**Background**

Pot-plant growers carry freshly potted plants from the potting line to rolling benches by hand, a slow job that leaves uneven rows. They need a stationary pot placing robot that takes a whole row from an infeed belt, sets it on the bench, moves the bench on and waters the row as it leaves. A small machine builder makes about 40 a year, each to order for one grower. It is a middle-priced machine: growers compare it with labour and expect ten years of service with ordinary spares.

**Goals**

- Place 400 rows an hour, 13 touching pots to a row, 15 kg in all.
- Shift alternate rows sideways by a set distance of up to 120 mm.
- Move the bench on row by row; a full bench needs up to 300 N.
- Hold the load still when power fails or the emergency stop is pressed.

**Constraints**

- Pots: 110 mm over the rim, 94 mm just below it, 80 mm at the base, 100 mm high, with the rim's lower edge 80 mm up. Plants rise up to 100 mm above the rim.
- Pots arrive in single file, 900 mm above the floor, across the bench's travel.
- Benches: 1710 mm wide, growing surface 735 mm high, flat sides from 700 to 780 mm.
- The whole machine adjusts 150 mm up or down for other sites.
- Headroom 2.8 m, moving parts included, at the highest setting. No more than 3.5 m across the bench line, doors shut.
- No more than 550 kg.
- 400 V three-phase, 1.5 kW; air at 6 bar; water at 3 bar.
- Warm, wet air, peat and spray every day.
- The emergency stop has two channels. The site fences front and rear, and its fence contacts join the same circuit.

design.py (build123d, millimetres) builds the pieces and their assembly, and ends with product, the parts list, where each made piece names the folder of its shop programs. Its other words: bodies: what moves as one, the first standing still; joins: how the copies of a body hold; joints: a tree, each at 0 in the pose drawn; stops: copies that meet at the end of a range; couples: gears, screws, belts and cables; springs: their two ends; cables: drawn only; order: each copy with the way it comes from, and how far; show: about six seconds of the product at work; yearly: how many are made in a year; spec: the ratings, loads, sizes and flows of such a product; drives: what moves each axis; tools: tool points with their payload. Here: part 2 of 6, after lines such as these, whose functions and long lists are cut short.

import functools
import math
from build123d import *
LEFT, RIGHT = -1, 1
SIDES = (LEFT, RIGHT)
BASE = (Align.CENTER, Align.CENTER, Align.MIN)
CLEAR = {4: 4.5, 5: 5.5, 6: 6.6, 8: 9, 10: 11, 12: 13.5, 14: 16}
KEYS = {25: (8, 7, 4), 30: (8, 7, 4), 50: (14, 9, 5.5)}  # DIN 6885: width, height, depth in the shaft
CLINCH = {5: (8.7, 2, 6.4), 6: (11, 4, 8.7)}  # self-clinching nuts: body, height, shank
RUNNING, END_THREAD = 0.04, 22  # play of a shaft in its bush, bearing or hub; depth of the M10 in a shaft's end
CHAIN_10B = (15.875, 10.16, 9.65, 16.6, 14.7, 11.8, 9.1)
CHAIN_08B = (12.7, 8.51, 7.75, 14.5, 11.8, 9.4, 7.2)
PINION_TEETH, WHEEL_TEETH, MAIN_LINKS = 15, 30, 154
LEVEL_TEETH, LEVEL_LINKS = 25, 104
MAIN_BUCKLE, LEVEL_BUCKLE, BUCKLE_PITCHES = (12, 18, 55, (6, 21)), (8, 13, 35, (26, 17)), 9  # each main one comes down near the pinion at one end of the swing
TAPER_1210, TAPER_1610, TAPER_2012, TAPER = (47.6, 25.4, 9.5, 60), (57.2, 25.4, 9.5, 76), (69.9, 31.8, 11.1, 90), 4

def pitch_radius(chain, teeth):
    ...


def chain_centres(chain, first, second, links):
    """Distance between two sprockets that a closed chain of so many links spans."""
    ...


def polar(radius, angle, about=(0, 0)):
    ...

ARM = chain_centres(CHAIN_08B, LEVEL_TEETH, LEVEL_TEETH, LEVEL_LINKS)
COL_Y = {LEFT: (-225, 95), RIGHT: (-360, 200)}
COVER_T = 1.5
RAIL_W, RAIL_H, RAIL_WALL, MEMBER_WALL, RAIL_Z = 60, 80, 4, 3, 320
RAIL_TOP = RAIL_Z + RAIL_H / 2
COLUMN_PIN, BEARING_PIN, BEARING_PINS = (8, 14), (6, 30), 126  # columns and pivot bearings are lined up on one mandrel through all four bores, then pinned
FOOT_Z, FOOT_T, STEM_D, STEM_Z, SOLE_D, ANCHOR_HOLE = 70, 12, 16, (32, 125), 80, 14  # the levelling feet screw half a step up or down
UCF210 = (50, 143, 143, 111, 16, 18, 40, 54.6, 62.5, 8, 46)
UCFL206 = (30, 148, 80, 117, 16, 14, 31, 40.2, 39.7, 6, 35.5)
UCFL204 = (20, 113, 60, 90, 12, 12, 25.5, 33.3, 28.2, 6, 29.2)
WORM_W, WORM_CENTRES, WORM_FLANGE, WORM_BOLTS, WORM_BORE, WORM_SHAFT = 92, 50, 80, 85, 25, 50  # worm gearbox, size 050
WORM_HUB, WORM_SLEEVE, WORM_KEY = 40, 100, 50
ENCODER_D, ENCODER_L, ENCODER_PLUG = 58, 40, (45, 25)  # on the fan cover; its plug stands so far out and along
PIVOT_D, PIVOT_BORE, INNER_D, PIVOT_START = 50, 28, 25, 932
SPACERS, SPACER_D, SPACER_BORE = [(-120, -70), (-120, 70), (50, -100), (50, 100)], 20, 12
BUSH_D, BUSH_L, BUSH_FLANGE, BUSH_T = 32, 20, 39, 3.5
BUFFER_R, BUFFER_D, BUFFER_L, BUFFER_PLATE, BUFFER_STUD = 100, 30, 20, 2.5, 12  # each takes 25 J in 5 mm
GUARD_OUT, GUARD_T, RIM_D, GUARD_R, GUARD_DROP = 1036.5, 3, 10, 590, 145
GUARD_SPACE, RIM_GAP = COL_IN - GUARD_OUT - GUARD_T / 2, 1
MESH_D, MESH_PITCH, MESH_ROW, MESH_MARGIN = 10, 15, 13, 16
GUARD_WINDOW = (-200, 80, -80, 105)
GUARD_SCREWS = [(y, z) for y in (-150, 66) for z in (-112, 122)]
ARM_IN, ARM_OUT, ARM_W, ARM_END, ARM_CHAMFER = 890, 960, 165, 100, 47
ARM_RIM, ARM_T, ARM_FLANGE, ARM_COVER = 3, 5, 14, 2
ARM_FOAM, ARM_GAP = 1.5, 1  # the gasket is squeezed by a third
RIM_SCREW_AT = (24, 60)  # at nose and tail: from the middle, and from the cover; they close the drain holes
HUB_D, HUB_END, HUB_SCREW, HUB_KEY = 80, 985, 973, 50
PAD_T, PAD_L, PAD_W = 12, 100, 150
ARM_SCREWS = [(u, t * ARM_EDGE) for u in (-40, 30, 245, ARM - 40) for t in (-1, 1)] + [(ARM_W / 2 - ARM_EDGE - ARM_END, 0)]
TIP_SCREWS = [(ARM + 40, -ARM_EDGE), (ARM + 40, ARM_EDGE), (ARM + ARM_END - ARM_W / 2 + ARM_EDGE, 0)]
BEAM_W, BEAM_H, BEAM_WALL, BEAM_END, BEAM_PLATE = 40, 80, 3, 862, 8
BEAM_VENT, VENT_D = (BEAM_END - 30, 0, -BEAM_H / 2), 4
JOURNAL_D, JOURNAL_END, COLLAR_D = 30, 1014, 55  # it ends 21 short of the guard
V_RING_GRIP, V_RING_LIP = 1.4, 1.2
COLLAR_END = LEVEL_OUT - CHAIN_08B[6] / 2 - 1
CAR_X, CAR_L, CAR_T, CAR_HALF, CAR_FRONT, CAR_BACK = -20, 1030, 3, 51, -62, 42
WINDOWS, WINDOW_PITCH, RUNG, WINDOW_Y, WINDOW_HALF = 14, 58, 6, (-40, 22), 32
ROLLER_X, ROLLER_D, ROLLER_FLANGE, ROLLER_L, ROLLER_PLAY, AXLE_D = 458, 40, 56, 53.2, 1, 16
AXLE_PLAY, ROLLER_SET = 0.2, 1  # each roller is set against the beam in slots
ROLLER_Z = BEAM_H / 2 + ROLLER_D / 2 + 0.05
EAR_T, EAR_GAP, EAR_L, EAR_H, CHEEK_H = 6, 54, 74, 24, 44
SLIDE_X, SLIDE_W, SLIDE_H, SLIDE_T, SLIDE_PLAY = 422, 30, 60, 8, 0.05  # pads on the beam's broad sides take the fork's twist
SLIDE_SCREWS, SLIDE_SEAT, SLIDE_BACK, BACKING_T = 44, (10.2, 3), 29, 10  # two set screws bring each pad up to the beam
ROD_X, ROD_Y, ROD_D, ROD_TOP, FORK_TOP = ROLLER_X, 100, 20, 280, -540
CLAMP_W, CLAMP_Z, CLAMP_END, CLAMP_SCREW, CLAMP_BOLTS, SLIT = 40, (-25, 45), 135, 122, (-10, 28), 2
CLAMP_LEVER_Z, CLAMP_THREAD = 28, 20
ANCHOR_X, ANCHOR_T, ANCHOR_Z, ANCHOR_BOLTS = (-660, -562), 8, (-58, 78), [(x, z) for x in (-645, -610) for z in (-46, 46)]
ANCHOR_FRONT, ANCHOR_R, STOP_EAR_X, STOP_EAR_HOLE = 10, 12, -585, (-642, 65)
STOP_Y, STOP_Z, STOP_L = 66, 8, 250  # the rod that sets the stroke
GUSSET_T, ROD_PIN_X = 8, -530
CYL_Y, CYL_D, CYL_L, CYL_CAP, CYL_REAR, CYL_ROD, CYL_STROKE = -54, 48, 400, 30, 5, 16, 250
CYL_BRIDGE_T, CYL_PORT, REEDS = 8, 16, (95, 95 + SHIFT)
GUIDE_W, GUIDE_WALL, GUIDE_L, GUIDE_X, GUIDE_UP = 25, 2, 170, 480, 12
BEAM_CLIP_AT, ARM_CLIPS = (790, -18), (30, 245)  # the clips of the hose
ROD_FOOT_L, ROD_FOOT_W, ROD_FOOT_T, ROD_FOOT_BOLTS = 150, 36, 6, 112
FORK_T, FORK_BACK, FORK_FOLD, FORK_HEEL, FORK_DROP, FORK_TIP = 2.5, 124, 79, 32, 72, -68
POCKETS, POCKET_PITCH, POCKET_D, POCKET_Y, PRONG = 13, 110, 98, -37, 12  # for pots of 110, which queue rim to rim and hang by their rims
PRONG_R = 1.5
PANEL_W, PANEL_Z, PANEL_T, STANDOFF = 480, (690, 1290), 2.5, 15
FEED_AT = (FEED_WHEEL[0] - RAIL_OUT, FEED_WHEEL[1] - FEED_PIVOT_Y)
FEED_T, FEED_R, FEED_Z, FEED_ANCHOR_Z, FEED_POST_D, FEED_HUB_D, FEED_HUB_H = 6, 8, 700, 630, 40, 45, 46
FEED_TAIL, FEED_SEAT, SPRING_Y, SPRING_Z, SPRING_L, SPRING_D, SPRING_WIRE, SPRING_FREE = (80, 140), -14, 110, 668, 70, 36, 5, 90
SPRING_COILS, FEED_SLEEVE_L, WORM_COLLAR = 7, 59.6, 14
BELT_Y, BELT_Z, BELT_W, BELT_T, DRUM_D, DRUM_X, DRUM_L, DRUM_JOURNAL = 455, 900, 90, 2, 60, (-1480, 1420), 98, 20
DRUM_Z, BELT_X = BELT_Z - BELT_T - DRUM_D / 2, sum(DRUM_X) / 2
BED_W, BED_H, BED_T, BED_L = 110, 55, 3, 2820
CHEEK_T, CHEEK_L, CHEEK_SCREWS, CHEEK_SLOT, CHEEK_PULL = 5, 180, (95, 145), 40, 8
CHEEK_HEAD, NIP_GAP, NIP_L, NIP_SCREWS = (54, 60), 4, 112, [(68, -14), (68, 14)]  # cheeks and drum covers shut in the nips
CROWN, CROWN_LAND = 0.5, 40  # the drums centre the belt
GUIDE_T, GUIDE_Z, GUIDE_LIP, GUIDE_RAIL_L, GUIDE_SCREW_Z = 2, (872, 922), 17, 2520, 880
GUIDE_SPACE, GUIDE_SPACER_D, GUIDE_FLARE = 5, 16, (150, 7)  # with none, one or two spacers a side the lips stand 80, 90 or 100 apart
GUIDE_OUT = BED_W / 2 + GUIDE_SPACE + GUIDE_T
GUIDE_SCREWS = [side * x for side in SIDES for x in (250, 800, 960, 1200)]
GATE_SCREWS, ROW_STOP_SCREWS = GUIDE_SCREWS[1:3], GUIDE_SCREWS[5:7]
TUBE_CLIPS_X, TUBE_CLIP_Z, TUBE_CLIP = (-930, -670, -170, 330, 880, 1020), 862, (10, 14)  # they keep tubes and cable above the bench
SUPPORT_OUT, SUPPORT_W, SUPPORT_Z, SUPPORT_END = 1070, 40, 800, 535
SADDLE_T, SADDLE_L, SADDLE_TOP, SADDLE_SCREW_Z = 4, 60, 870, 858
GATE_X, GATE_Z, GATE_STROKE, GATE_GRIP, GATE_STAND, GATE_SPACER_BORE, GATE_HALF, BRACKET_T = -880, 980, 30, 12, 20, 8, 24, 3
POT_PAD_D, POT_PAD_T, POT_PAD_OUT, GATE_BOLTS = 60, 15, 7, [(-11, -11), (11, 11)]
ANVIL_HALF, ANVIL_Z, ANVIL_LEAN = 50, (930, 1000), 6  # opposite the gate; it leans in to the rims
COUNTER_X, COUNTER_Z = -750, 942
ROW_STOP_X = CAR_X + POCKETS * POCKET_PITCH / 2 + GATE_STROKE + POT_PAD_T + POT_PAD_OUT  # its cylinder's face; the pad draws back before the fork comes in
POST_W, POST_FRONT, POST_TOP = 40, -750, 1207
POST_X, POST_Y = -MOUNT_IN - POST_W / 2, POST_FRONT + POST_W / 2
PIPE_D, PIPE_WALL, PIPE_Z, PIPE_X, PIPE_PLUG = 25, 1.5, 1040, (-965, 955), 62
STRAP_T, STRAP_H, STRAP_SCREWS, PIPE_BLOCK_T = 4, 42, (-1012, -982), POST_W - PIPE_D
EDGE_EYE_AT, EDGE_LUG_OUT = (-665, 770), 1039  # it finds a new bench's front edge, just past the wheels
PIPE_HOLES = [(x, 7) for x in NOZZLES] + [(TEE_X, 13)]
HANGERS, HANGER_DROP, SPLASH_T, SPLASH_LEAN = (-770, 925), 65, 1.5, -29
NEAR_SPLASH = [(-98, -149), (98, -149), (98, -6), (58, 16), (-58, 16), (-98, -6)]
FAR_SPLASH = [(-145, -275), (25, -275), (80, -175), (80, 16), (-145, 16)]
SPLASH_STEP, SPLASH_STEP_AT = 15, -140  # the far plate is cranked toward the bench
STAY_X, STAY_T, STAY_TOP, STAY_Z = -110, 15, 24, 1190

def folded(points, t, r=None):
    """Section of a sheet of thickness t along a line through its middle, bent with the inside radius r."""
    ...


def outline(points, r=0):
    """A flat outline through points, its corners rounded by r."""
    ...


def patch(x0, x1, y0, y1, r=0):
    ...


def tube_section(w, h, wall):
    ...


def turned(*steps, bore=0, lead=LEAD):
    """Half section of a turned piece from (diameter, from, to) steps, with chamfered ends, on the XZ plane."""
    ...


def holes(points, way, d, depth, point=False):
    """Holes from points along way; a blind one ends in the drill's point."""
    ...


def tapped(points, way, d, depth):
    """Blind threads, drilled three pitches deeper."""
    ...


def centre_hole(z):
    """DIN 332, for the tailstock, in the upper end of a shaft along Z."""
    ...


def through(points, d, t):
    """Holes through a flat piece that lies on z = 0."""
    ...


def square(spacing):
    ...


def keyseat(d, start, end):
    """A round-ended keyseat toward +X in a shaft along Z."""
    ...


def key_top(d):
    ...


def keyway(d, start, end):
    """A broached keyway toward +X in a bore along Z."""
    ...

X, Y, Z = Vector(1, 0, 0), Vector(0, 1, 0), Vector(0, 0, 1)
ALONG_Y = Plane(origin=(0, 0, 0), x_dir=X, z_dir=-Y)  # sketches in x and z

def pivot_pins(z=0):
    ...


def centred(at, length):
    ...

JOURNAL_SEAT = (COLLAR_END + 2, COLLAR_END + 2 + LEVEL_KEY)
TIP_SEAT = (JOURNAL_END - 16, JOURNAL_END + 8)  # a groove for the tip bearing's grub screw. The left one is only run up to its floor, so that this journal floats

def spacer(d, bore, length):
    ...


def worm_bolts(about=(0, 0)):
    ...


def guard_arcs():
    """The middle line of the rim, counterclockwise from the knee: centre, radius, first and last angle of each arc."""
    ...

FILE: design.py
def guard_line(inset, gap=0):
    here, edges = (gap / 2, inset - GUARD_DROP), []
    for centre, r, first, last in guard_arcs():
        start, middle, end = (polar(r - inset, a, centre) for a in (first, (first + last) / 2, last))
        if math.dist(here, start) > 0.01:
            edges.append(Edge.make_line(here, start))
        edges.append(Edge.make_three_point_arc(start, middle, end))
        here = end
    return Wire([*edges, Edge.make_line(here, (-gap / 2, inset - GUARD_DROP))])


@functools.cache
def mesh_points():
    """Round holes in staggered rows, clear of the rim, the window and the screws."""
    def depth(p):
        edges = [(centre, r, a) for centre, r, first, last in guard_arcs() for a in (first, last, min(max((math.degrees(math.atan2(p[1] - centre[1], p[0] - centre[0])) + 90) % 360 - 90, first), last))]
        return min(r - (p[0] - c[0]) * math.cos(math.radians(a)) - (p[1] - c[1]) * math.sin(math.radians(a)) for c, r, a in edges)

    y0, y1, z0, z1 = GUARD_WINDOW
    grid = [((k + row % 2 / 2) * MESH_PITCH, row * MESH_ROW) for row in range(-12, 47) for k in range(-40, 41)]
    return [p for p in grid if depth(p) > MESH_MARGIN and not (y0 - 10 < p[0] < y1 + 10 and z0 - 10 < p[1] < z1 + 10) and all(math.dist(p, s) > 18 for s in GUARD_SCREWS)]


def make_guard_sheet():
    ring = lambda p, d: Wire.make_circle(d / 2, Plane(origin=p))
    openings = [patch(*GUARD_WINDOW).wire(), *(ring(p, CLEAR[8]) for p in GUARD_SCREWS), *(ring(p, MESH_D) for p in mesh_points())]
    return Solid.extrude(Face(guard_line(RIM_D / 2), openings), Z * GUARD_T)


def make_guard_rim():
    with BuildPart() as rim:
        with BuildSketch(Plane.YZ.offset(RIM_GAP / 2)):
            with Locations((-GUARD_DROP, 0)):
                Circle(RIM_D / 2)
        sweep(path=guard_line(0, gap=RIM_GAP))
    return rim.part


# Arms: X runs from the pivot to the tip, Z outward

def arm_corners(inset):
    half, tail, nose = ARM_W / 2 - inset, inset - ARM_END, ARM + ARM_END - inset
    cut = ARM_CHAMFER - inset * (2 - math.sqrt(2))
    upper = [(nose, half - cut), (nose - cut, half), (tail + cut, half), (tail, half - cut)]
    return upper + [(u, -t) for u, t in upper[::-1]]


def arm_outline(inset):
    return outline(arm_corners(inset), ARM_RIM)


def make_arm_plate():
    with BuildPart() as plate:
        extrude(arm_outline(ARM_RIM), amount=ARM_T, dir=Z)
        through([(0, 0)], HUB_D + 0.4, ARM_T)
        through([(ARM, 0)], JOURNAL_D + 16, ARM_T)
        through([(ARM, k * UCFL206[3] / 2) for k in SIDES], CLEAR[14], ARM_T)
    return plate.part


def make_arm_rim():
    upper = arm_corners(ARM_RIM / 2)[:4]
    with BuildPart() as rim:
        extrude(Pos(-ARM / 2, 0) * folded([(upper[0][0], 0), *upper, (upper[-1][0], 0)], ARM_RIM), amount=ARM_OUT - ARM_IN, dir=Z)
        for k in SIDES:
            holes([(k * (ARM / 2 + ARM_END), *RIM_SCREW_AT)], X * -k, 5, ARM_RIM)
    return rim.part


def arm_ring(t, hole):
    with BuildPart() as ring:
        with BuildSketch():
            add(arm_outline(ARM_RIM))
            add(arm_outline(ARM_RIM + ARM_FLANGE), mode=Mode.SUBTRACT)
        extrude(amount=t, dir=Z)
        through(ARM_SCREWS + TIP_SCREWS, hole, t)
    return ring.part


def make_arm_flange():
    return arm_ring(ARM_T, 5)


def make_arm_gasket():
    return arm_ring(ARM_FOAM, CLEAR[5])


def arm_cover(start, end, screws):
    with BuildPart() as cover:
        with BuildSketch():
            add(arm_outline(ARM_RIM + 0.5))
            add(patch(start, end, -ARM_W, ARM_W), mode=Mode.INTERSECT)
        extrude(amount=ARM_COVER, dir=Z)
        through([(ARM, 0)], COLLAR_D + 3, ARM_COVER)
        through(screws, CLEAR[5], ARM_COVER)
    return cover.part


def make_arm_cover():
    return arm_cover(-2 * ARM_END, ARM - 0.1, ARM_SCREWS)


def make_tip_cover():
    return arm_cover(ARM + 0.1, 2 * ARM, TIP_SCREWS)


def make_arm_hub():
    with BuildPart() as hub:
        revolve(turned((HUB_D, PIVOT_START, HUB_END), bore=PIVOT_D), Axis.Z)
        keyway(PIVOT_D, PIVOT_START, HUB_END)
        holes([(HUB_D / 2, 0, HUB_SCREW)], -X, 8, HUB_D / 2 - key_top(PIVOT_D))
    return hub.part


def make_bearing_pad():
    a, b, cut = PAD_L / 2, PAD_W / 2, 26
    with BuildPart() as pad:
        extrude(outline([(a, b - cut), (a - cut, b), (cut - a, b), (-a, b - cut), (-a, cut - b), (cut - a, -b), (a - cut, -b), (a, cut - b)], 4), amount=PAD_T, dir=Z)
        through([(0, 0)], JOURNAL_D + 16, PAD_T)
        through([(0, k * UCFL206[3] / 2) for k in SIDES], 14, PAD_T)
    return pad.part


# Beam, carriage and fork

def make_beam():
    with BuildPart() as beam:
        extrude(Plane.YZ * tube_section(BEAM_W, BEAM_H, BEAM_WALL), amount=BEAM_END, both=True)
        holes([BEAM_VENT], Z, VENT_D, BEAM_WALL)
        holes([(BEAM_CLIP_AT[0], BEAM_W / 2, BEAM_CLIP_AT[1])], -Y, 5, BEAM_WALL)
    return beam.part


def make_beam_plate():
    with BuildPart() as plate:
        with BuildSketch():
            RectangleRounded(BEAM_W, BEAM_H, 2 * BEAM_WALL)
        extrude(amount=BEAM_PLATE)
        through([(0, 0)], 20.3, BEAM_PLATE)
    return plate.part


def make_journal():
    collar = BEAM_END + BEAM_PLATE
    with BuildPart() as journal:
        revolve(turned((20, BEAM_END, collar), (COLLAR_D, collar, COLLAR_END), (JOURNAL_D - RUNNING, COLLAR_END, JOURNAL_END)), Axis.Z)
        keyseat(JOURNAL_D, *JOURNAL_SEAT)
        keyseat(JOURNAL_D, *TIP_SEAT)
        centre_hole(JOURNAL_END)
    return journal.part


def make_carriage():
    top, back = CAR_HALF - CAR_T / 2, CAR_BACK - CAR_T / 2
    with BuildPart() as carriage:
        extrude(Plane.YZ * folded([(CAR_FRONT, top), (back, top), (back, -top), (CAR_FRONT, -top)], CAR_T), amount=CAR_L / 2, both=True)
        with BuildSketch():  # ladder windows and the rollers' openings, in both flanges
            with Locations((0, sum(WINDOW_Y) / 2)):
                with GridLocations(WINDOW_PITCH, 0, WINDOWS, 1):
                    RectangleRounded(WINDOW_PITCH - RUNG, WINDOW_Y[1] - WINDOW_Y[0], 2)
            with GridLocations(2 * ROLLER_X, 0, 2, 1):
                RectangleRounded(ROLLER_FLANGE + 4, EAR_GAP + 0.6, 2)
        extrude(amount=CAR_HALF, both=True, mode=Mode.SUBTRACT)
        with BuildSketch(ALONG_Y.offset(-CAR_BACK)):
            with GridLocations(WINDOW_PITCH, 0, WINDOWS, 1):
                RectangleRounded(WINDOW_PITCH - RUNG, 2 * WINDOW_HALF, 2)
        extrude(amount=CAR_T, mode=Mode.SUBTRACT)
        holes([(k * ROD_X, CAR_BACK, z) for k in SIDES for z in CLAMP_BOLTS], -Y, CLEAR[8], CAR_T)
        holes([(k * SLIDE_X, CAR_BACK, j * SLIDE_SCREWS / 2) for k in SIDES for j in SIDES], -Y, CLEAR[10], CAR_T)
    return carriage.part


def make_roller_ear():
    with BuildPart() as ear:
        with BuildSketch():
            add(patch(-EAR_L / 2, EAR_L / 2, CAR_HALF - ROLLER_Z, CAR_HALF - ROLLER_Z + EAR_H))
            SlotCenterToCenter(2 * ROLLER_SET, CLEAR[8], rotation=90, mode=Mode.SUBTRACT)
        extrude(amount=EAR_T, dir=Z)
    return ear.part


def make_roller_axle():
    return spacer(AXLE_D, CLEAR[8], EAR_GAP)


def make_roller_cheek():
    with BuildPart() as cheek:
        with BuildSketch():
            Rectangle(EAR_GAP + 2 * EAR_T, CHEEK_H, align=(Align.CENTER, Align.MIN))
            fillet(vertices().group_by(Axis.Y)[-1], 2)
        extrude(amount=CAR_T)
    return cheek.part


def make_roller():
    tread = BEAM_W / 2 + ROLLER_PLAY / 2
    with BuildPart() as roller:
        revolve(turned((ROLLER_FLANGE, -ROLLER_L / 2, -tread), (ROLLER_D, -tread, tread), (ROLLER_FLANGE, tread, ROLLER_L / 2), bore=AXLE_D + AXLE_PLAY), Axis.Z)
    return roller.part


SLIDE_POINTS = [(0, k * SLIDE_SCREWS / 2) for k in SIDES]


def make_slide_pad():
    """Its face lies on z = 0; the tips of its set screws carry it along."""
    with BuildPart() as pad:
        Box(SLIDE_W, SLIDE_H, SLIDE_T, align=BASE)
        holes([(*p, SLIDE_T) for p in SLIDE_POINTS], -Z, *SLIDE_SEAT)
    return pad.part


def pad_backing(half):
    with BuildPart() as strip:
        Box(SLIDE_W, 2 * half, BACKING_T, align=BASE)
        through(SLIDE_POINTS, 10, BACKING_T)
    return strip.part


def make_pad_bridge():
    return pad_backing(CAR_HALF - CAR_T)


def make_pad_plate():
    return pad_backing(CAR_HALF - 3 * CAR_T)


def carriage_bridge(z, hole):
    inside = CAR_HALF - CAR_T
    with BuildPart() as plate:
        extrude(outline([(-COLLAR_D / 2 - 1, -inside), (-COLLAR_D / 2 - 1, inside), (CAR_FRONT, inside), (CYL_Y - CYL_D / 2, z + 18), (CYL_Y - CYL_D / 2, z - 18), (CAR_FRONT, -inside)]), amount=CYL_BRIDGE_T, dir=Z)
        through([(CYL_Y, z)], hole, CYL_BRIDGE_T)
    return plate.part


def make_cylinder_bridge():
    return carriage_bridge(0, CLEAR[12])


def make_guide_bridge():
    return carriage_bridge(GUIDE_UP, GUIDE_W - 5)


def make_hose_guide():
    with BuildPart() as guide:
        extrude(Plane.YZ * tube_section(GUIDE_W, GUIDE_W, GUIDE_WALL), amount=GUIDE_L, dir=X)
    return guide.part


def make_rod_clamp():
    low, high = CLAMP_Z
    with BuildPart() as clamp:
        extrude(Pos(0, 0, low) * patch(-CLAMP_W / 2, CLAMP_W / 2, CAR_BACK, CLAMP_END), amount=high - low, dir=Z)
        holes([(0, ROD_Y, low)], Z, ROD_D, high - low)
        extrude(Pos(0, 0, low) * patch(-SLIT / 2, SLIT / 2, ROD_Y, CLAMP_END), amount=high - low, dir=Z, mode=Mode.SUBTRACT)
        holes([(-CLAMP_W / 2, CLAMP_SCREW, CLAMP_LEVER_Z)], X, CLEAR[10], CLAMP_W / 2)
        holes([(0, CLAMP_SCREW, CLAMP_LEVER_Z)], X, 10, CLAMP_W / 2)
        tapped([(0, CAR_BACK, z) for z in CLAMP_BOLTS], Y, 8, CLAMP_THREAD)
        holes([(-CLAMP_W / 2, STOP_Y, STOP_Z)], X, 10, CLAMP_W)
    return clamp.part


def make_hanger_rod():
    with BuildPart() as rod:
        with Locations((0, 0, FORK_TOP + 2)):
            Cylinder(ROD_D / 2, ROD_TOP - FORK_TOP - 2, align=BASE)
    return rod.part


def make_rod_foot():
    with BuildPart() as foot:
        with BuildSketch():
            RectangleRounded(ROD_FOOT_L, ROD_FOOT_W, 3)
        extrude(amount=ROD_FOOT_T)
        through([(0, 0)], ROD_D + 0.3, ROD_FOOT_T)
        through([(k * ROD_FOOT_BOLTS / 2, 0) for k in SIDES], CLEAR[8], ROD_FOOT_T)
    return foot.part


def make_fork():
    top, low = FORK_TOP - FORK_T / 2, FORK_TOP - FORK_DROP - FORK_T / 2
    half = (POCKETS * POCKET_PITCH + PRONG) / 2
    with BuildPart() as fork:
        extrude(Plane.YZ * folded([(FORK_BACK, top), (FORK_FOLD, top), (FORK_HEEL, low), (FORK_TIP, low)], FORK_T), amount=half, both=True)
        with BuildSketch(Plane.XY.offset(low)):
            with Locations([((k - POCKETS // 2) * POCKET_PITCH, POCKET_Y) for k in range(POCKETS)]):
                Circle(POCKET_D / 2)
                Trapezoid(POCKET_D + 8, POCKET_Y - FORK_TIP, math.degrees(math.atan2(POCKET_Y - FORK_TIP, 4)), align=(Align.CENTER, Align.MAX))  # lead-in
        extrude(amount=FORK_T, both=True, mode=Mode.SUBTRACT)
        fillet(fork.edges().filter_by(Axis.Z).group_by(Axis.Y)[0], PRONG_R)
        holes([(a * ROD_X + b * ROD_FOOT_BOLTS / 2, ROD_Y, FORK_TOP) for a in SIDES for b in SIDES], -Z, CLEAR[8], FORK_T)
    return fork.part


def make_anchor_plate():
    with BuildPart() as plate:
        with BuildSketch():
            add(patch(*ANCHOR_X, *ANCHOR_Z, 8))
            with Locations((sum(ANCHOR_X) / 2, ANCHOR_Z[1] - 11)):
                SlotOverall(36, 8, mode=Mode.SUBTRACT)
        extrude(amount=ANCHOR_FRONT, dir=Z)
        through(ANCHOR_BOLTS, 8, ANCHOR_FRONT)
    return plate.part


def make_stop_plate():
    face, lug = BEAM_W / 2 + ANCHOR_T / 2, ANCHOR_X[1] - ANCHOR_T / 2
    with BuildPart() as plate:
        extrude(Pos(0, 0, ANCHOR_Z[0]) * folded([(ANCHOR_X[0], face), (lug, face), (lug, STOP_Y + 18)], ANCHOR_T, ANCHOR_R), amount=-2 * ANCHOR_Z[0], dir=Z)
        extrude(Pos(0, BEAM_W / 2, 0) * (ALONG_Y * patch(ANCHOR_X[0], STOP_EAR_X, 0, ANCHOR_Z[1], 12)), amount=ANCHOR_T, dir=Y)
        holes([(x, BEAM_W / 2, z) for x, z in (*ANCHOR_BOLTS, STOP_EAR_HOLE)], Y, CLEAR[8], ANCHOR_T)
        holes([(ANCHOR_X[1], STOP_Y, STOP_Z)], -X, 12, ANCHOR_T)
    return plate.part


def make_anchor_gusset():
    face = -BEAM_W / 2 - ANCHOR_FRONT
    with BuildPart() as gusset:
        extrude(outline([(ANCHOR_X[0], face), (ANCHOR_X[0], face - 8), (ROD_PIN_X - 30, CYL_Y - 17), (ROD_PIN_X + 17, CYL_Y - 17), (ROD_PIN_X + 17, CYL_Y + 17), (ANCHOR_X[1], face)]), amount=GUSSET_T, dir=Z)
        through([(ROD_PIN_X, CYL_Y)], 12.3, GUSSET_T)
    return gusset.part


# Bench feed, drawn for the right side about its pivot

def feed_flange(x, z0, z1):
    """A flange at the tail, bent from the plate at z0 to z1, whose middle plane stands at x."""
    return Pos(0, FEED_TAIL[0], 0) * (ALONG_Y * folded([(x + FEED_R + 2 * FEED_T, z0), (x, z0), (x, z1)], FEED_T, FEED_R))


def make_right_feed_arm():
    x, y = FEED_AT
    edge = FEED_SEAT + FEED_T + FEED_R + 3
    with BuildPart() as arm:
        with BuildSketch(Plane.XY.offset(FEED_Z)):
            add(outline([(x - 50, y - 50), (x + 50, y - 50), (x + 50, y + 20), (34, -30), (34, FEED_TAIL[1]), (edge, FEED_TAIL[1]), (edge, 55), (-36, 25), (x - 50, y + 50)]))
        extrude(amount=FEED_T, dir=Z)
        extrude(feed_flange(FEED_SEAT + FEED_T / 2, FEED_Z + FEED_T / 2, SPRING_Z - 20), amount=FEED_TAIL[1] - FEED_TAIL[0], dir=Y)
        holes([(0, 0, FEED_Z)], Z, FEED_HUB_D + 0.4, FEED_T)
        holes([(x, y, FEED_Z)], Z, 42, FEED_T)
        holes([(*p, FEED_Z) for p in worm_bolts(FEED_AT)], Z, CLEAR[8], FEED_T)
        holes([(FEED_SEAT, SPRING_Y, SPRING_Z)], X, 10, FEED_T)
    return arm.part


def make_left_feed_arm():
    return mirror(make_right_feed_arm(), Plane.YZ)


def make_right_feed_anchor():
    seat = FEED_SEAT - SPRING_L
    edge = seat + FEED_R + 3
    with BuildPart() as anchor:
        with BuildSketch(Plane.XY.offset(FEED_ANCHOR_Z)):
            add(outline([(34, -34), (34, 34), (-30, FEED_TAIL[1]), (edge, FEED_TAIL[1]), (edge, 50), (-34, -34)]))
        extrude(amount=FEED_T, dir=Z)
        extrude(feed_flange(seat - FEED_T / 2, FEED_ANCHOR_Z + FEED_T / 2, SPRING_Z + 24), amount=FEED_TAIL[1] - FEED_TAIL[0], dir=Y)
        holes([(0, 0, FEED_ANCHOR_Z)], Z, FEED_POST_D + 0.4, FEED_T)
        with BuildSketch(Plane.YZ.offset(seat)):
            with Locations((SPRING_Y - 4, SPRING_Z)):
                SlotOverall(22, 12)
        extrude(amount=-FEED_T, mode=Mode.SUBTRACT)
    return anchor.part


def make_left_feed_anchor():
    return mirror(make_right_feed_anchor(), Plane.YZ)


FEED_HUB_Z = FEED_Z + FEED_T - FEED_HUB_H
FEED_POST_TOP = FEED_Z + FEED_T + BUSH_T + 0.3


def make_feed_post():
    with BuildPart() as post:
        revolve(turned((FEED_POST_D, RAIL_TOP, FEED_HUB_Z - BUSH_T), (INNER_D - RUNNING, FEED_HUB_Z - BUSH_T, FEED_POST_TOP)), Axis.Z)
        tapped([(0, 0, FEED_POST_TOP)], -Z, 10, END_THREAD)
    return post.part


def make_feed_hub():
    with BuildPart() as hub:
        revolve(turned((FEED_HUB_D, 0, FEED_HUB_H), bore=BUSH_D), Axis.Z)
    return hub.part


def make_feed_spring():
    return spacer(SPRING_D, SPRING_D - 2 * SPRING_WIRE, SPRING_L)


def make_spring_sleeve():
    return spacer(SPACER_D, SPACER_BORE, FEED_SLEEVE_L)


# Infeed belt

SADDLE_HOLES = [(side * SUPPORT_OUT - BELT_X, SADDLE_SCREW_Z) for side in SIDES]
CHEEK_HOLES = [(side * (DRUM_X[1] - BELT_X - x), DRUM_Z) for side in SIDES for x in CHEEK_SCREWS]
BED_HOLES = SADDLE_HOLES + CHEEK_HOLES + [(x, GUIDE_SCREW_Z) for x in GUIDE_SCREWS]


def make_belt_bed():
    y, top = (BED_W - BED_T) / 2, BELT_Z - BELT_T - BED_T / 2
    low = BELT_Z - BELT_T - BED_H
    with BuildPart() as bed:
        extrude(Plane.YZ * folded([(-y, low), (-y, top), (y, top), (y, low)], BED_T), amount=BED_L / 2, both=True)
        holes([(x, -BED_W / 2, z) for x, z in BED_HOLES], Y, CLINCH[6][2], BED_W)
        holes([(x, -BED_W / 2, TUBE_CLIP_Z) for x in TUBE_CLIPS_X], Y, CLINCH[5][2], BED_T)
    return bed.part


def make_guide_rail():
    y, top, edge = GUIDE_T / 2 - GUIDE_OUT, GUIDE_Z[1] - GUIDE_T / 2, GUIDE_LIP - GUIDE_OUT
    with BuildPart() as rail:
        extrude(Plane.YZ * folded([(y, GUIDE_Z[0]), (y, top), (edge, top)], GUIDE_T), amount=GUIDE_RAIL_L / 2, both=True)
        holes([(x, -GUIDE_OUT, GUIDE_SCREW_Z) for x in GUIDE_SCREWS], Y, CLEAR[6], GUIDE_T)
        for k in SIDES:  # the lip runs out toward each end, and leads the pots in
            end = k * GUIDE_RAIL_L / 2
            extrude(Pos(0, 0, top) * outline([(end, edge), (end - k * GUIDE_FLARE[0], edge), (end, edge - GUIDE_FLARE[1])]), amount=GUIDE_T, both=True, mode=Mode.SUBTRACT)
    return rail.part


def make_guide_spacer():
    return spacer(GUIDE_SPACER_D, CLEAR[6], GUIDE_SPACE)


def make_gate_spacer():
    return spacer(GUIDE_SPACER_D, GATE_SPACER_BORE, GATE_STAND)


def cheek_blank(nose):
    with BuildSketch(mode=Mode.PRIVATE) as blank:
        add(patch(-nose, CHEEK_HEAD[0], -CHEEK_HEAD[1], CHEEK_HEAD[1], 4))
        add(patch(0, CHEEK_L, -26, 26, 6))
        with Locations(NIP_SCREWS):
            Circle(5 / 2, mode=Mode.SUBTRACT)
        with Locations([(x + CHEEK_PULL, 0) for x in CHEEK_SCREWS]):  # the slots tension the belt
            SlotOverall(CHEEK_SLOT, CLEAR[6], mode=Mode.SUBTRACT)
    return blank.sketch


def make_bearing_cheek():
    with BuildPart() as cheek:
        extrude(cheek_blank(38), amount=CHEEK_T, dir=Z)
        through([(0, 0)], DRUM_JOURNAL + 12, CHEEK_T)
        through([(0, k * UCFL204[3] / 2) for k in SIDES], CLEAR[10], CHEEK_T)
    return cheek.part


def make_drive_cheek():
    with BuildPart() as cheek:
        extrude(cheek_blank(48), amount=CHEEK_T, dir=Z)
        through([(0, 0)], 44, CHEEK_T)
        through(worm_bolts(), CLEAR[8], CHEEK_T)
    return cheek.part


def make_drum_cover():
    """A tray under the drum, whose axis is Y; its end wall and its lip come within NIP_GAP of the belt."""
    t, clear = COVER_T, DRUM_D / 2 + BELT_T + NIP_GAP
    end, low, side = -clear - t / 2, -CHEEK_HEAD[1] - 2 - t / 2, BED_W / 2 + CHEEK_T + t / 2
    u, top = NIP_SCREWS[1][0], NIP_SCREWS[1][1] + 8
    with BuildPart() as cover:
        extrude(ALONG_Y * folded([(end, 0), (end, low), (NIP_L, low), (NIP_L, -clear)], t), amount=DRUM_L / 2 + 1, both=True)
        extrude(Plane.YZ.offset(CHEEK_HEAD[0] + 2) * folded([(-side, top), (-side, low), (side, low), (side, top)], t), amount=NIP_L - CHEEK_HEAD[0] - 8, dir=X)
        extrude(ALONG_Y * patch(u + 11, NIP_L, -top, 2 * top), amount=BED_W, both=True, mode=Mode.SUBTRACT)  # clear of the cheek's screws
        holes([(x, -BED_W, z) for x, z in NIP_SCREWS], Y, CLEAR[5], 2 * BED_W)
    return cover.part


DRUM_END = BED_W / 2 + CHEEK_T + UCFL204[7] + 3
DRUM_DRIVE = BED_W / 2 + CHEEK_T + WORM_W / 2
DRUM_SEAT = centred(DRUM_DRIVE, WORM_KEY)


def crowned_drum(d, end):
    """Between a journal below and a shaft end of the diameter d above."""
    r, half = DRUM_D / 2, DRUM_L / 2
    revolve(turned((DRUM_JOURNAL - RUNNING, -DRUM_END, -half), (DRUM_D, -half, half), (d - RUNNING, half, end)), Axis.Z)
    for k in SIDES:
        revolve(Plane.XZ * outline([(r, k * CROWN_LAND / 2), (r - CROWN, k * half), (r + 1, k * half)]), Axis.Z, mode=Mode.SUBTRACT)


def make_idle_drum():
    with BuildPart() as drum:
        crowned_drum(DRUM_JOURNAL, DRUM_END)
    return drum.part


def make_drive_drum():
    with BuildPart() as drum:
        crowned_drum(WORM_BORE, DRUM_DRIVE + WORM_W / 2)
        keyseat(WORM_BORE, *DRUM_SEAT)
        centre_hole(DRUM_DRIVE + WORM_W / 2)
    return drum.part


def support_arm(side):
    with BuildPart() as arm:
        extrude(ALONG_Y * tube_section(SUPPORT_W, SUPPORT_W, MEMBER_WALL), amount=SUPPORT_END - COL_Y[side][1], dir=Y)
    return arm.part


def make_long_support():
    return support_arm(LEFT)


def make_short_support():
    return support_arm(RIGHT)


def make_saddle():
    y, low = (BED_W + SADDLE_T) / 2, SUPPORT_Z + SUPPORT_W / 2 + SADDLE_T / 2
    with BuildPart() as saddle:
        extrude(Plane.YZ * folded([(-y, SADDLE_TOP), (-y, low), (y, low), (y, SADDLE_TOP)], SADDLE_T), amount=SADDLE_L / 2, both=True)
        holes([(0, -BED_W, SADDLE_SCREW_Z)], Y, CLEAR[6], 2 * BED_W)
    return saddle.part


GATE_FIXINGS, ROW_STOP_FIXINGS = ([(BELT_X + x, GUIDE_SCREW_Z) for x in screws] for screws in (GATE_SCREWS, ROW_STOP_SCREWS))
BRACKET_LOW, BRACKET_HIGH, BRACKET_LAP = GUIDE_Z[0] - 2, GUIDE_SCREW_Z + 12, 14


def make_gate_bracket():
    start, end, top = GATE_FIXINGS[1][0] - BRACKET_LAP, COUNTER_X + BRACKET_LAP, GATE_Z + GATE_HALF
    with BuildPart() as bracket:
        extrude(outline([(start, BRACKET_LOW), (end, BRACKET_LOW), (end, COUNTER_Z + BRACKET_LAP), (COUNTER_X - BRACKET_LAP, COUNTER_Z + BRACKET_LAP), (COUNTER_X - BRACKET_LAP, GUIDE_Z[1]),
                         (GATE_X + GATE_HALF, GUIDE_Z[1]), (GATE_X + GATE_HALF, top), (GATE_X - GATE_HALF, top), (start, BRACKET_HIGH)], 4), amount=BRACKET_T, dir=Z)
        through(GATE_FIXINGS, CLEAR[6], BRACKET_T)
        through([(GATE_X + x, GATE_Z + z) for x, z in GATE_BOLTS], CLEAR[5], BRACKET_T)
        through([(GATE_X, GATE_Z)], 13, BRACKET_T)
        through([(COUNTER_X, COUNTER_Z)], 12, BRACKET_T)
    return bracket.part


def make_gate_anvil():
    y, (knee, top) = GUIDE_OUT + BRACKET_T / 2, ANVIL_Z
    start, end = GATE_FIXINGS[1][0] - BRACKET_LAP, GATE_FIXINGS[0][0] + BRACKET_LAP
    with BuildPart() as anvil:
        extrude(Plane.YZ.offset(GATE_X) * folded([(y, BRACKET_LOW), (y, knee), (y - (top - knee) * math.tan(math.radians(ANVIL_LEAN)), top)], BRACKET_T), amount=ANVIL_HALF, both=True)
        extrude(Pos(0, GUIDE_OUT, 0) * (ALONG_Y * patch(start, end, BRACKET_LOW, BRACKET_HIGH + 20, 4)), amount=BRACKET_T, dir=Y)
        holes([(x, GUIDE_OUT, z) for x, z in GATE_FIXINGS], Y, CLEAR[6], BRACKET_T)
    return anvil.part


def make_row_stop():
    face, x = -GUIDE_OUT - BRACKET_T / 2, ROW_STOP_X - BRACKET_T / 2
    start, end, top = x + 2 * BRACKET_T, ROW_STOP_FIXINGS[1][0] + BRACKET_LAP, GATE_Z + GATE_HALF
    with BuildPart() as stop:
        extrude(Pos(0, 0, GATE_Z) * folded([(start, face), (x, face), (x, GATE_HALF)], BRACKET_T), amount=GATE_HALF, both=True)
        extrude(Pos(0, -GUIDE_OUT, 0) * (ALONG_Y * outline([(start, BRACKET_LOW), (end, BRACKET_LOW), (end, BRACKET_HIGH), (start + 2 * GATE_HALF, top), (start, top)])), amount=BRACKET_T, dir=-Y)
        holes([(u, -GUIDE_OUT, z) for u, z in ROW_STOP_FIXINGS], -Y, CLEAR[6], BRACKET_T)
        holes([(ROW_STOP_X, y, GATE_Z + z) for y, z in GATE_BOLTS], -X, CLEAR[5], BRACKET_T)
        holes([(ROW_STOP_X, 0, GATE_Z)], -X, 13, BRACKET_T)
    return stop.part


# Spray bar

POST_BOTTOM = RAIL_Z - RAIL_H / 2


def make_spray_post():
    with BuildPart() as post:
        extrude(Pos(0, 0, POST_BOTTOM) * tube_section(POST_W, POST_W, MEMBER_WALL), amount=POST_TOP - POST_BOTTOM)
    return post.part


def make_pipe_strap():
    x, y = POST_X - POST_W / 2 - STRAP_T / 2, POST_FRONT - STRAP_T / 2
    with BuildPart() as strap:
        extrude(folded([(x, POST_FRONT + POST_W - 8), (x, y), (PIPE_X[0], y)], STRAP_T), amount=STRAP_H / 2, both=True)
        holes([(u, POST_FRONT, 0) for u in STRAP_SCREWS], -Y, CLEAR[8], STRAP_T)
    return strap.part


def make_pipe_block():
    """Welded to the post behind the pipe's plug; it takes the bar's sideways load."""
    with BuildPart() as block:
        extrude(patch(POST_X + POST_W / 2, PIPE_X[0], -STRAP_H / 2, STRAP_H / 2), amount=PIPE_BLOCK_T, dir=Z)
        through([(x, 0) for x in STRAP_SCREWS], 8, PIPE_BLOCK_T)
    return block.part


def make_eye_lug():
    with BuildPart() as lug:
        with BuildSketch():
            add(patch(POST_FRONT + POST_W - EDGE_EYE_AT[0], 0, -15, 15))
            Circle(15)
        extrude(amount=STRAP_T, dir=Z)
        through([(0, 0)], 12, STRAP_T)
    return lug.part


def make_stay_lug():
    with BuildPart() as lug:
        with BuildSketch():
            add(patch(-22, 0, -12, 12))
            Circle(12)
        extrude(amount=STRAP_T, dir=Z)
        through([(0, 0)], 6, STRAP_T)
    return lug.part


def make_spray_pipe():
    with BuildPart() as pipe:
        with BuildSketch(Plane.YZ.offset(PIPE_X[0])):
            Circle(PIPE_D / 2)
            Circle(PIPE_D / 2 - PIPE_WALL, mode=Mode.SUBTRACT)
        extrude(amount=PIPE_X[1] - PIPE_X[0])
        for x, d in PIPE_HOLES:
            holes([(x, 0, -PIPE_D / 2)], Z, d, PIPE_D / 2)
    return pipe.part


def make_pipe_plug():
    with BuildPart() as plug:
        revolve(turned((PIPE_D, -PIPE_PLUG, 0), (PIPE_D - 2 * PIPE_WALL - 0.2, 0, 8)), Axis.Z)
        holes([(PIPE_D / 2, 0, x - PIPE_X[0]) for x in STRAP_SCREWS], -X, CLEAR[8], PIPE_D)
    return plug.part


def make_pipe_cap():
    with BuildPart() as end:
        revolve(turned((PIPE_D, -6, 0), (PIPE_D - 2 * PIPE_WALL - 0.2, 0, 8)), Axis.Z)
    return end.part


def make_stay_clamp():
    with BuildPart() as block:
        extrude(patch(-STAY_TOP, STAY_TOP, -STAY_TOP - 4, STAY_TOP, 4), amount=STAY_T, dir=Z)
        through([(0, 0)], PIPE_D + 0.4, STAY_T)
        holes([(0, STAY_TOP, STAY_T / 2)], -Y, 6, STAY_TOP)
    return block.part

def make_near_splash_plate():
    with BuildPart() as plate:
        extrude(outline(NEAR_SPLASH, 8), amount=SPLASH_T, dir=Z)
        through([(0, 0)], CLEAR[6], SPLASH_T)
    return plate.part


def make_far_splash_plate():
    (_, bottom), *_, (_, top) = FAR_SPLASH
    upper, lower = SPLASH_T / 2, SPLASH_T / 2 - SPLASH_STEP
    with BuildPart() as plate:
        extrude(Plane.YZ * folded([(top, upper), (SPLASH_STEP_AT, upper), (SPLASH_STEP_AT - SPLASH_STEP, lower), (bottom, lower)], SPLASH_T), amount=top - bottom, both=True)
        extrude(outline(FAR_SPLASH, 8), amount=2 * SPLASH_STEP, both=True, mode=Mode.INTERSECT)
        through([(0, 0)], CLEAR[6], SPLASH_T)
    return plate.part


# Bought parts: fasteners

BOLT_HEADS = {5: (8, 3.5), 6: (10, 4), 8: (13, 5.3), 10: (16, 6.4), 12: (18, 7.5), 14: (21, 8.8), 16: (24, 10)}  # across flats, height
BUTTON_HEADS = {5: (9.5, 2.75, 3), 6: (10.5, 3.3, 4), 8: (14, 4.4, 5), 10: (17.5, 5.5, 6)}  # diameter, height, key
NUTS = {5: (4.7, 6.2), 6: (5.2, 7), 8: (6.8, 9.2), 10: (8.4, 11.4), 12: (10.8, 14.4)}  # plain, with nylon insert
THIN_NUTS = {10: 5, 16: 8}
WASHER_D, WASHER_T = 30, 2.5  # ISO 7093, M10


def hexagon(flats, low, high, mode=Mode.ADD):
    extrude(Pos(0, 0, low) * outline([polar(flats / math.sqrt(3), 60 * k) for k in range(6)]), amount=high - low, dir=Z, mode=mode)


def rod(d, low, high, at=(0, 0), mode=Mode.ADD):
    add(Solid.make_cylinder(d / 2, high - low, Plane(origin=(*at, low))), mode=mode)


def block(x0, x1, y0, y1, low, high, r=0, mode=Mode.ADD):
    extrude(Pos(0, 0, low) * patch(x0, x1, y0, y1, r), amount=high - low, dir=Z, mode=mode)


def stub(at, way, d, length):
    add(Solid.make_cylinder(d / 2, length, Plane(origin=at, z_dir=way)))


def sizes_of(code):
    standard, size = code.split(" M")
    d, _, length = size.partition("x")
    return standard, int(d), int(length or 0)


@functools.cache
def make_fastener(code):
    standard, d, length = sizes_of(code)
    with BuildPart() as fastener:
        if length:
            rod(d, *((0, length) if standard == "STUD" else (-length, 0)))
        if standard == "ISO4017":
            hexagon(BOLT_HEADS[d][0], 0, BOLT_HEADS[d][1])
        elif standard == "ISO7380":
            head, high, key = BUTTON_HEADS[d]
            revolve(Plane.XZ * outline([(0, 0), (head / 2, 0), (head / 2, 0.15 * high), (0.42 * head, 0.6 * high), (0.27 * head, high), (0, high)]), Axis.Z)
            hexagon(key - 0.5, 0.3 * high, high, Mode.SUBTRACT)
        elif standard == "ISO4762":
            rod(BOLT_HEADS[d][0], 0, d)
            hexagon(0.75 * d, 0.45 * d, d, Mode.SUBTRACT)
        elif standard == "ISO4026":
            hexagon(d / 2, -0.4 * length, 0, Mode.SUBTRACT)
        elif standard == "CLINCH":
            body, high, shank = CLINCH[d]
            rod(body, 0, high)
            rod(shank, -0.9, 0)
            rod(d, -0.9, high, mode=Mode.SUBTRACT)
        elif standard == "ISO4035":
            hexagon(BOLT_HEADS[d][0], 0, THIN_NUTS[d])
            through([(0, 0)], d, THIN_NUTS[d])
        elif standard in ("ISO4032", "ISO7040"):
            hexagon(BOLT_HEADS[d][0], 0, NUTS[d][0])
            if standard == "ISO7040":
                rod(0.85 * BOLT_HEADS[d][0], *NUTS[d])
            rod(d, 0, NUTS[d][1], mode=Mode.SUBTRACT)
    return fastener.part


def make_end_washer():
    return spacer(WASHER_D, 10.5, WASHER_T)


def make_key(d, length):
    width, high, _ = KEYS[d]
    with BuildPart() as key:
        with BuildSketch():
            SlotOverall(length, width)
        extrude(amount=high)
        chamfer(key.faces().sort_by(Axis.Z)[0].edges() + key.faces().sort_by(Axis.Z)[-1].edges(), 0.3)
    return key.part


def make_spring_pin(d, length):
    """ISO 8752, as it sits in its hole; its outer end lies on z = 0."""
    with BuildPart() as pin:
        revolve(turned((d + 0.04, -length, 0), bore=0.6 * d, lead=0.5), Axis.Z)
        block(0, d, -0.3, 0.3, -length, 0, mode=Mode.SUBTRACT)
    return pin.part


def make_levelling_foot():
    r, neck = SOLE_D / 2, STEM_Z[0] - 10
    with BuildPart() as foot:
        revolve(Plane.XZ * outline([(0, 0), (r, 0), (r, 8), (STEM_D, neck), (0, neck)]), Axis.Z)
        block(0, r + 35, -20, 20, 0, 6, 15)
        through([(r + 18, 0)], ANCHOR_HOLE, 6)
        hexagon(BOLT_HEADS[STEM_D][0], neck, STEM_Z[0])
        rod(STEM_D, *STEM_Z)
    return foot.part


def make_standoff():
    with BuildPart() as standoff:
        hexagon(10, 0, STANDOFF)
        rod(6, -10, 0)
        rod(6, STANDOFF - 10, STANDOFF, mode=Mode.SUBTRACT)
    return standoff.part


def make_clamping_lever():
    with BuildPart() as lever:
        rod(10, -CLAMP_W, 0)
        revolve(Plane.XZ * outline([(0, 0), (8, 0), (8, 8), (11, 8), (9.5, 31), (0, 31)]), Axis.Z)
        extrude(ALONG_Y * outline([(0, 15), (92, 41), (91, 50), (0, 28)], 2), amount=6.5, both=True)
    return lever.part


def make_eye_bolt():
    with BuildPart() as bolt:
        rod(6, -10, 0)
        rod(13, 0, 4)
        stub((0, -3.5, 14), Y, 24, 7)
        holes([(0, -4, 14)], Y, 12, 8)
    return bolt.part


TURNBUCKLE_L, JAW_W = 235, 10


def make_turnbuckle():
    """Jaw at the origin, eye toward +X."""
    with BuildPart() as buckle:
        block(-8, 24, -8, 8, -JAW_W / 2, JAW_W / 2, 4)
        block(-9, 16, -9, 9, -STRAP_T / 2 - 0.1, STRAP_T / 2 + 0.1, mode=Mode.SUBTRACT)
        holes([(0, 0, -6)], Z, 6.2, 12)
        block(60, 170, -9, 9, -4.5, 4.5, 7)
        block(72, 158, -5, 5, -4.5, 4.5, 3, Mode.SUBTRACT)
        stub((22, 0, 0), X, 6, 70)
        stub((138, 0, 0), X, 6, TURNBUCKLE_L - 138 - 8)
        rod(22, -3.2, 3.2, (TURNBUCKLE_L, 0))
        rod(11, -3.2, 3.2, (TURNBUCKLE_L, 0), Mode.SUBTRACT)
    return buckle.part


# Bought parts: bearings, sprockets and chains

def make_bearing_housing(unit):
    bore, length, width, spacing, hole, flange, high, _, ring, *_ = unit
    oval, hub = width < length, min(width, 0.78 * length)
    with BuildPart() as housing:
        with BuildSketch():
            if oval:
                lean = math.degrees(math.acos((width - length + spacing) / spacing))
                lobe = (length - spacing) / 2
                (x0, y0), (x1, y1) = polar(width / 2, lean), polar(lobe, lean, (spacing / 2, 0))
                add(outline([(x1, y1), (x0, y0), (-x0, y0), (-x1, y1), (-x1, -y1), (-x0, -y0), (x0, -y0), (x1, -y1)]))
                Circle(width / 2)
                with GridLocations(spacing, 0, 2, 1):
                    Circle(lobe)
            else:
                RectangleRounded(length, width, (length - spacing) / 2)
        extrude(amount=flange)
        revolve(Plane.XZ * outline([(0, flange), (hub / 2 - 1, flange), (0.45 * hub, high), (0.39 * hub, high), (0.39 * hub, high - 3), (0, high - 3)]), Axis.Z)
        stub((0, 0, (flange + high) / 2), -Y, 6, hub / 2 + 7)  # grease nipple
        rod(0.78 * hub, 0, 0.5 * flange, mode=Mode.SUBTRACT)
        through([(0, 0)], ring + 0.1, high)
        through(bearing_bolts(unit), hole, flange)
        if unit == UCF210:  # drilled at its dowel marks
            through([(z, y) for y, z in pivot_pins()], BEARING_PIN[0], flange)
    return housing.part


def bearing_bolts(unit):
    return square(unit[3]) if unit[1] == unit[2] else [(k * unit[3] / 2, 0) for k in SIDES]


def make_bearing_ring(unit):
    bore, *_, high, ring, grub, place = unit
    with BuildPart() as inner:
        revolve(turned((ring, 3, high), bore=bore, lead=0.6), Axis.Z)
        holes([(ring / 2, 0, place)], -X, grub, ring / 2)
    return inner.part


def make_bush():
    """Its flange stands on z = 0; s7 in an H7 seat."""
    with BuildPart() as bush:
        revolve(turned((BUSH_D + 0.05, -BUSH_L, 0), (BUSH_FLANGE, 0, BUSH_T), bore=INNER_D, lead=0.5), Axis.Z)
    return bush.part


def taper_seat(chain, taper, mode):
    """The cone of a taper bush, with its two screws half in it and half in the hub."""
    large, length, screw, _ = taper
    low, high = -chain[6] / 2, length - chain[6] / 2
    revolve(Plane.XZ * outline([(0, low), (large / 2 - length * math.tan(math.radians(TAPER)), low), (large / 2, high), (0, high)]), Axis.Z, mode=mode)
    for k in SIDES:
        rod(screw, high - 16, high, (0, k * (large / 2 - 1)), mode)


def make_taper_bush(chain, taper, bore, under=RUNNING):
    """Drawn down on a shaft that is so much under size; keyway toward +X, slit toward -X."""
    large, length, screw, _ = taper
    with BuildPart() as bush:
        taper_seat(chain, taper, Mode.ADD)
        rod(bore - under, -length, length, mode=Mode.SUBTRACT)
        keyway(bore, -length, length)
        block(-large, 0, -0.75, 0.75, -length, length, mode=Mode.SUBTRACT)
        holes([(0, k * (large / 2 - 1), length - chain[6] / 2) for k in SIDES], -Z, screw / 2, 6)
    return bush.part


def make_sprocket(chain, teeth, taper, phase):
    """Teeth about z = 0, hub toward +Z, a tooth gap at the angle phase."""
    roller, width, (_, length, _, hub) = chain[1], chain[6], taper
    r, seat, flank, half = pitch_radius(chain, teeth), 0.505 * roller, 0.12 * roller * (teeth + 2), 70 - 45 / teeth
    tips, start = r + 0.33 * roller, polar(seat, 180 - half, (r, 0))
    centre = polar(seat + flank, 180 - half, (r, 0))
    on_flank = [polar(flank, k * math.degrees(0.55 * roller / flank) - half, centre) for k in (0.6, 1.2)]
    below = lambda p: (p[0], -p[1])
    with BuildPart() as sprocket:
        revolve(Plane.XZ * outline([(0, -width / 2), (r - 2, -width / 2), (tips, 1 - width / 2), (tips, width / 2 - 1), (r - 2, width / 2), (hub / 2, width / 2), (hub / 2, length - width / 2), (0, length - width / 2)]), Axis.Z)
        with BuildSketch(mode=Mode.PRIVATE) as gap:
            with BuildLine():
                ThreePointArc(start, (r - seat, 0), below(start))
                ThreePointArc(below(start), *map(below, on_flank))
                Line(below(on_flank[1]), on_flank[1])
                ThreePointArc(*on_flank[::-1], start)
            make_face()
        with BuildSketch(Plane.XY.offset(-width / 2)):
            with PolarLocations(0, teeth, phase):
                add(gap.sketch)
        extrude(amount=width, dir=Z, mode=Mode.SUBTRACT)
        taper_seat(chain, taper, Mode.SUBTRACT)
    return sprocket.part


MAIN_CHAIN, LEVEL_CHAIN = (CHAIN_10B, PINION_TEETH, WHEEL_TEETH, MAIN_LINKS), (CHAIN_08B, LEVEL_TEETH, LEVEL_TEETH, LEVEL_LINKS)


def chain_lengths(loop, buckle):
    """The pins of the two lengths of a chain, round a sprocket at the origin and one along +X, with a pin at each far end."""
    chain, first, second, links = loop
    pitch, r1, r2, centres = chain[0], pitch_radius(chain, first), pitch_radius(chain, second), chain_centres(*loop)
    lean = math.degrees(math.asin((r1 - r2) / centres))
    wrap, run = first * (90 + lean) / 360, centres * math.cos(math.radians(lean)) / pitch

    def pin(k):
        if k < wrap:
            return polar(r1, 180 - k * 360 / first)
        if k < wrap + run:
            return polar((k - wrap) * pitch, -lean, polar(r1, 90 - lean))
        return polar(r2, (links / 2 - k) * 360 / second, (centres, 0))

    half = [pin(k) for k in range(links // 2 + 1)]
    pins, (upper, lower) = [Vector(*p) for p in half] + [Vector(x, -y) for x, y in half[-2:0:-1]], buckle[3]
    return pins[-lower:] + pins[:upper + 1], pins[upper + BUCKLE_PITCHES:1 - lower - BUCKLE_PITCHES]


def buckle_places(loop, buckle):
    """The middle of each gap between the lengths, Z along the run."""
    near, far = chain_lengths(loop, buckle)
    return [Location(Plane(origin=(a + b) / 2, z_dir=b - a, x_dir=Z)) for a, b in ((near[-1], far[0]), (far[-1], near[0]))]


def make_chain(loop, buckle):
    (pitch, roller, inner, outer, high, waist, _), (d, flats, length, _) = loop[0], buckle
    lengths, reach = chain_lengths(loop, buckle), BUCKLE_PITCHES * pitch / 2

    def edge(pins, way):
        at_pins = [b + (c - a).normalized().cross(Z) * way * high / 2 for a, b, c in zip(pins[:1] + pins, pins, pins[1:] + pins[-1:])]
        between = [(a + b) / 2 + (b - a).normalized().cross(Z) * way * waist / 2 for a, b in zip(pins, pins[1:])]
        return [p for pair in zip(at_pins, between) for p in pair] + at_pins[-1:]

    with BuildPart(mode=Mode.PRIVATE) as turnbuckle:
        rod(d, -reach, reach)
        hexagon(flats, *centred(0, length))
        for k in SIDES:
            hexagon(flats, *centred(k * (length / 2 + 1 + d / 4), d / 2))
            block(-outer / 2 - 0.5, outer / 2 + 0.5, -high / 2 - 0.5, high / 2 + 0.5, *centred(k * (reach - pitch / 4), 1.5 * pitch))
    plates = [Face(Wire.make_polygon(edge(pins, 1) + edge(pins, -1)[::-1])) for pins in lengths]
    with BuildPart() as chain:
        add([Solid.extrude(Pos(0, 0, z) * face, Z * (outer - inner) / 2) for face in plates for z in (-outer / 2, inner / 2)]
            + [Solid.make_cylinder(roller / 2, inner, Plane(origin=p - Z * inner / 2)) for pins in lengths for p in pins[1:-1]]
            + [place * turnbuckle.part for place in buckle_places(loop, buckle)], clean=False)
    return chain.part


def make_buffer():
    with BuildPart() as buffer:
        rod(BUFFER_D, BUFFER_PLATE, BUFFER_L)
        fillet(buffer.edges().group_by(Axis.Z)[-1], 2)
    return buffer.part


def make_buffer_stud():
    with BuildPart() as stud:
        rod(BUFFER_D, 0, BUFFER_PLATE)
        rod(8, -BUFFER_STUD, 0)
    return stud.part


def make_arm_seal():
    """A V-ring stretched onto the journal's collar; its lip is pressed against the covers at z = 0."""
    r, lip = (COLLAR_D - V_RING_GRIP) / 2, V_RING_LIP
    with BuildPart() as seal:
        revolve(Plane.XZ * outline([(r, -9), (r + 5, -9), (r + 5, -4), (r + 2, -4), (r + 6.5, lip - 0.8), (r + 6, lip), (r + 5, lip), (r, -3)]), Axis.Z)
    return seal.part


# Bought parts: gearmotors

def motor_length(size, brake):
    return size[1] + brake * size[6]


TERMINAL_BOX_Z, GEAR_HALF = 75, 12


def make_motor(size, brake):
    """The flange lies on z = 0, the fan at +Z, the terminal box toward +Y with its gland at the fan's end."""
    d, length, flange, box_top, box, brake_d, _ = size
    fins, end = 0.62 * length, motor_length(size, brake)
    with BuildPart() as motor:
        with BuildSketch(Plane.XY.offset(22)):
            Circle(d / 2 - 9)
            with PolarLocations(d / 2 - 6, 20, 9):
                Rectangle(11, 3)
        extrude(amount=fins - 22)
        revolve(Plane.XZ * outline([(0, 0), (flange / 2, 0), (flange / 2, 10), (flange / 2 - 6, 10), (flange / 2, 22), (0, 22)]), Axis.Z)
        revolve(Plane.XZ * outline([(0, fins), (d / 2, fins), (d / 2, end - 14), (d / 2 - 14, end), (brake_d / 2 - 8, end), (brake_d / 2 - 8, end - 3), (0, end - 3)]), Axis.Z)
        extrude(Pos(0, d / 4, 0) * (ALONG_Y * patch(-box / 2, box / 2, TERMINAL_BOX_Z - box / 2, TERMINAL_BOX_Z + box / 2, 8)), amount=box_top - d / 4, dir=Y)
        stub((0, box_top - 18, TERMINAL_BOX_Z), Z, 22, box / 2 + 20)
    return motor.part


def make_encoder():
    """It stands on z = 0, in the recess of a fan cover, its plug toward +Y."""
    with BuildPart() as encoder:
        revolve(turned((ENCODER_D, 0, ENCODER_L), lead=2), Axis.Z)
        stub((0, 0, ENCODER_PLUG[1]), Y, 15, ENCODER_PLUG[0])
    return encoder.part


def output_room(d, half):
    rod(d + 0.1, -half, half, mode=Mode.SUBTRACT)
    rod(d + 17, -GEAR_HALF - 0.1, GEAR_HALF + 0.1, mode=Mode.SUBTRACT)
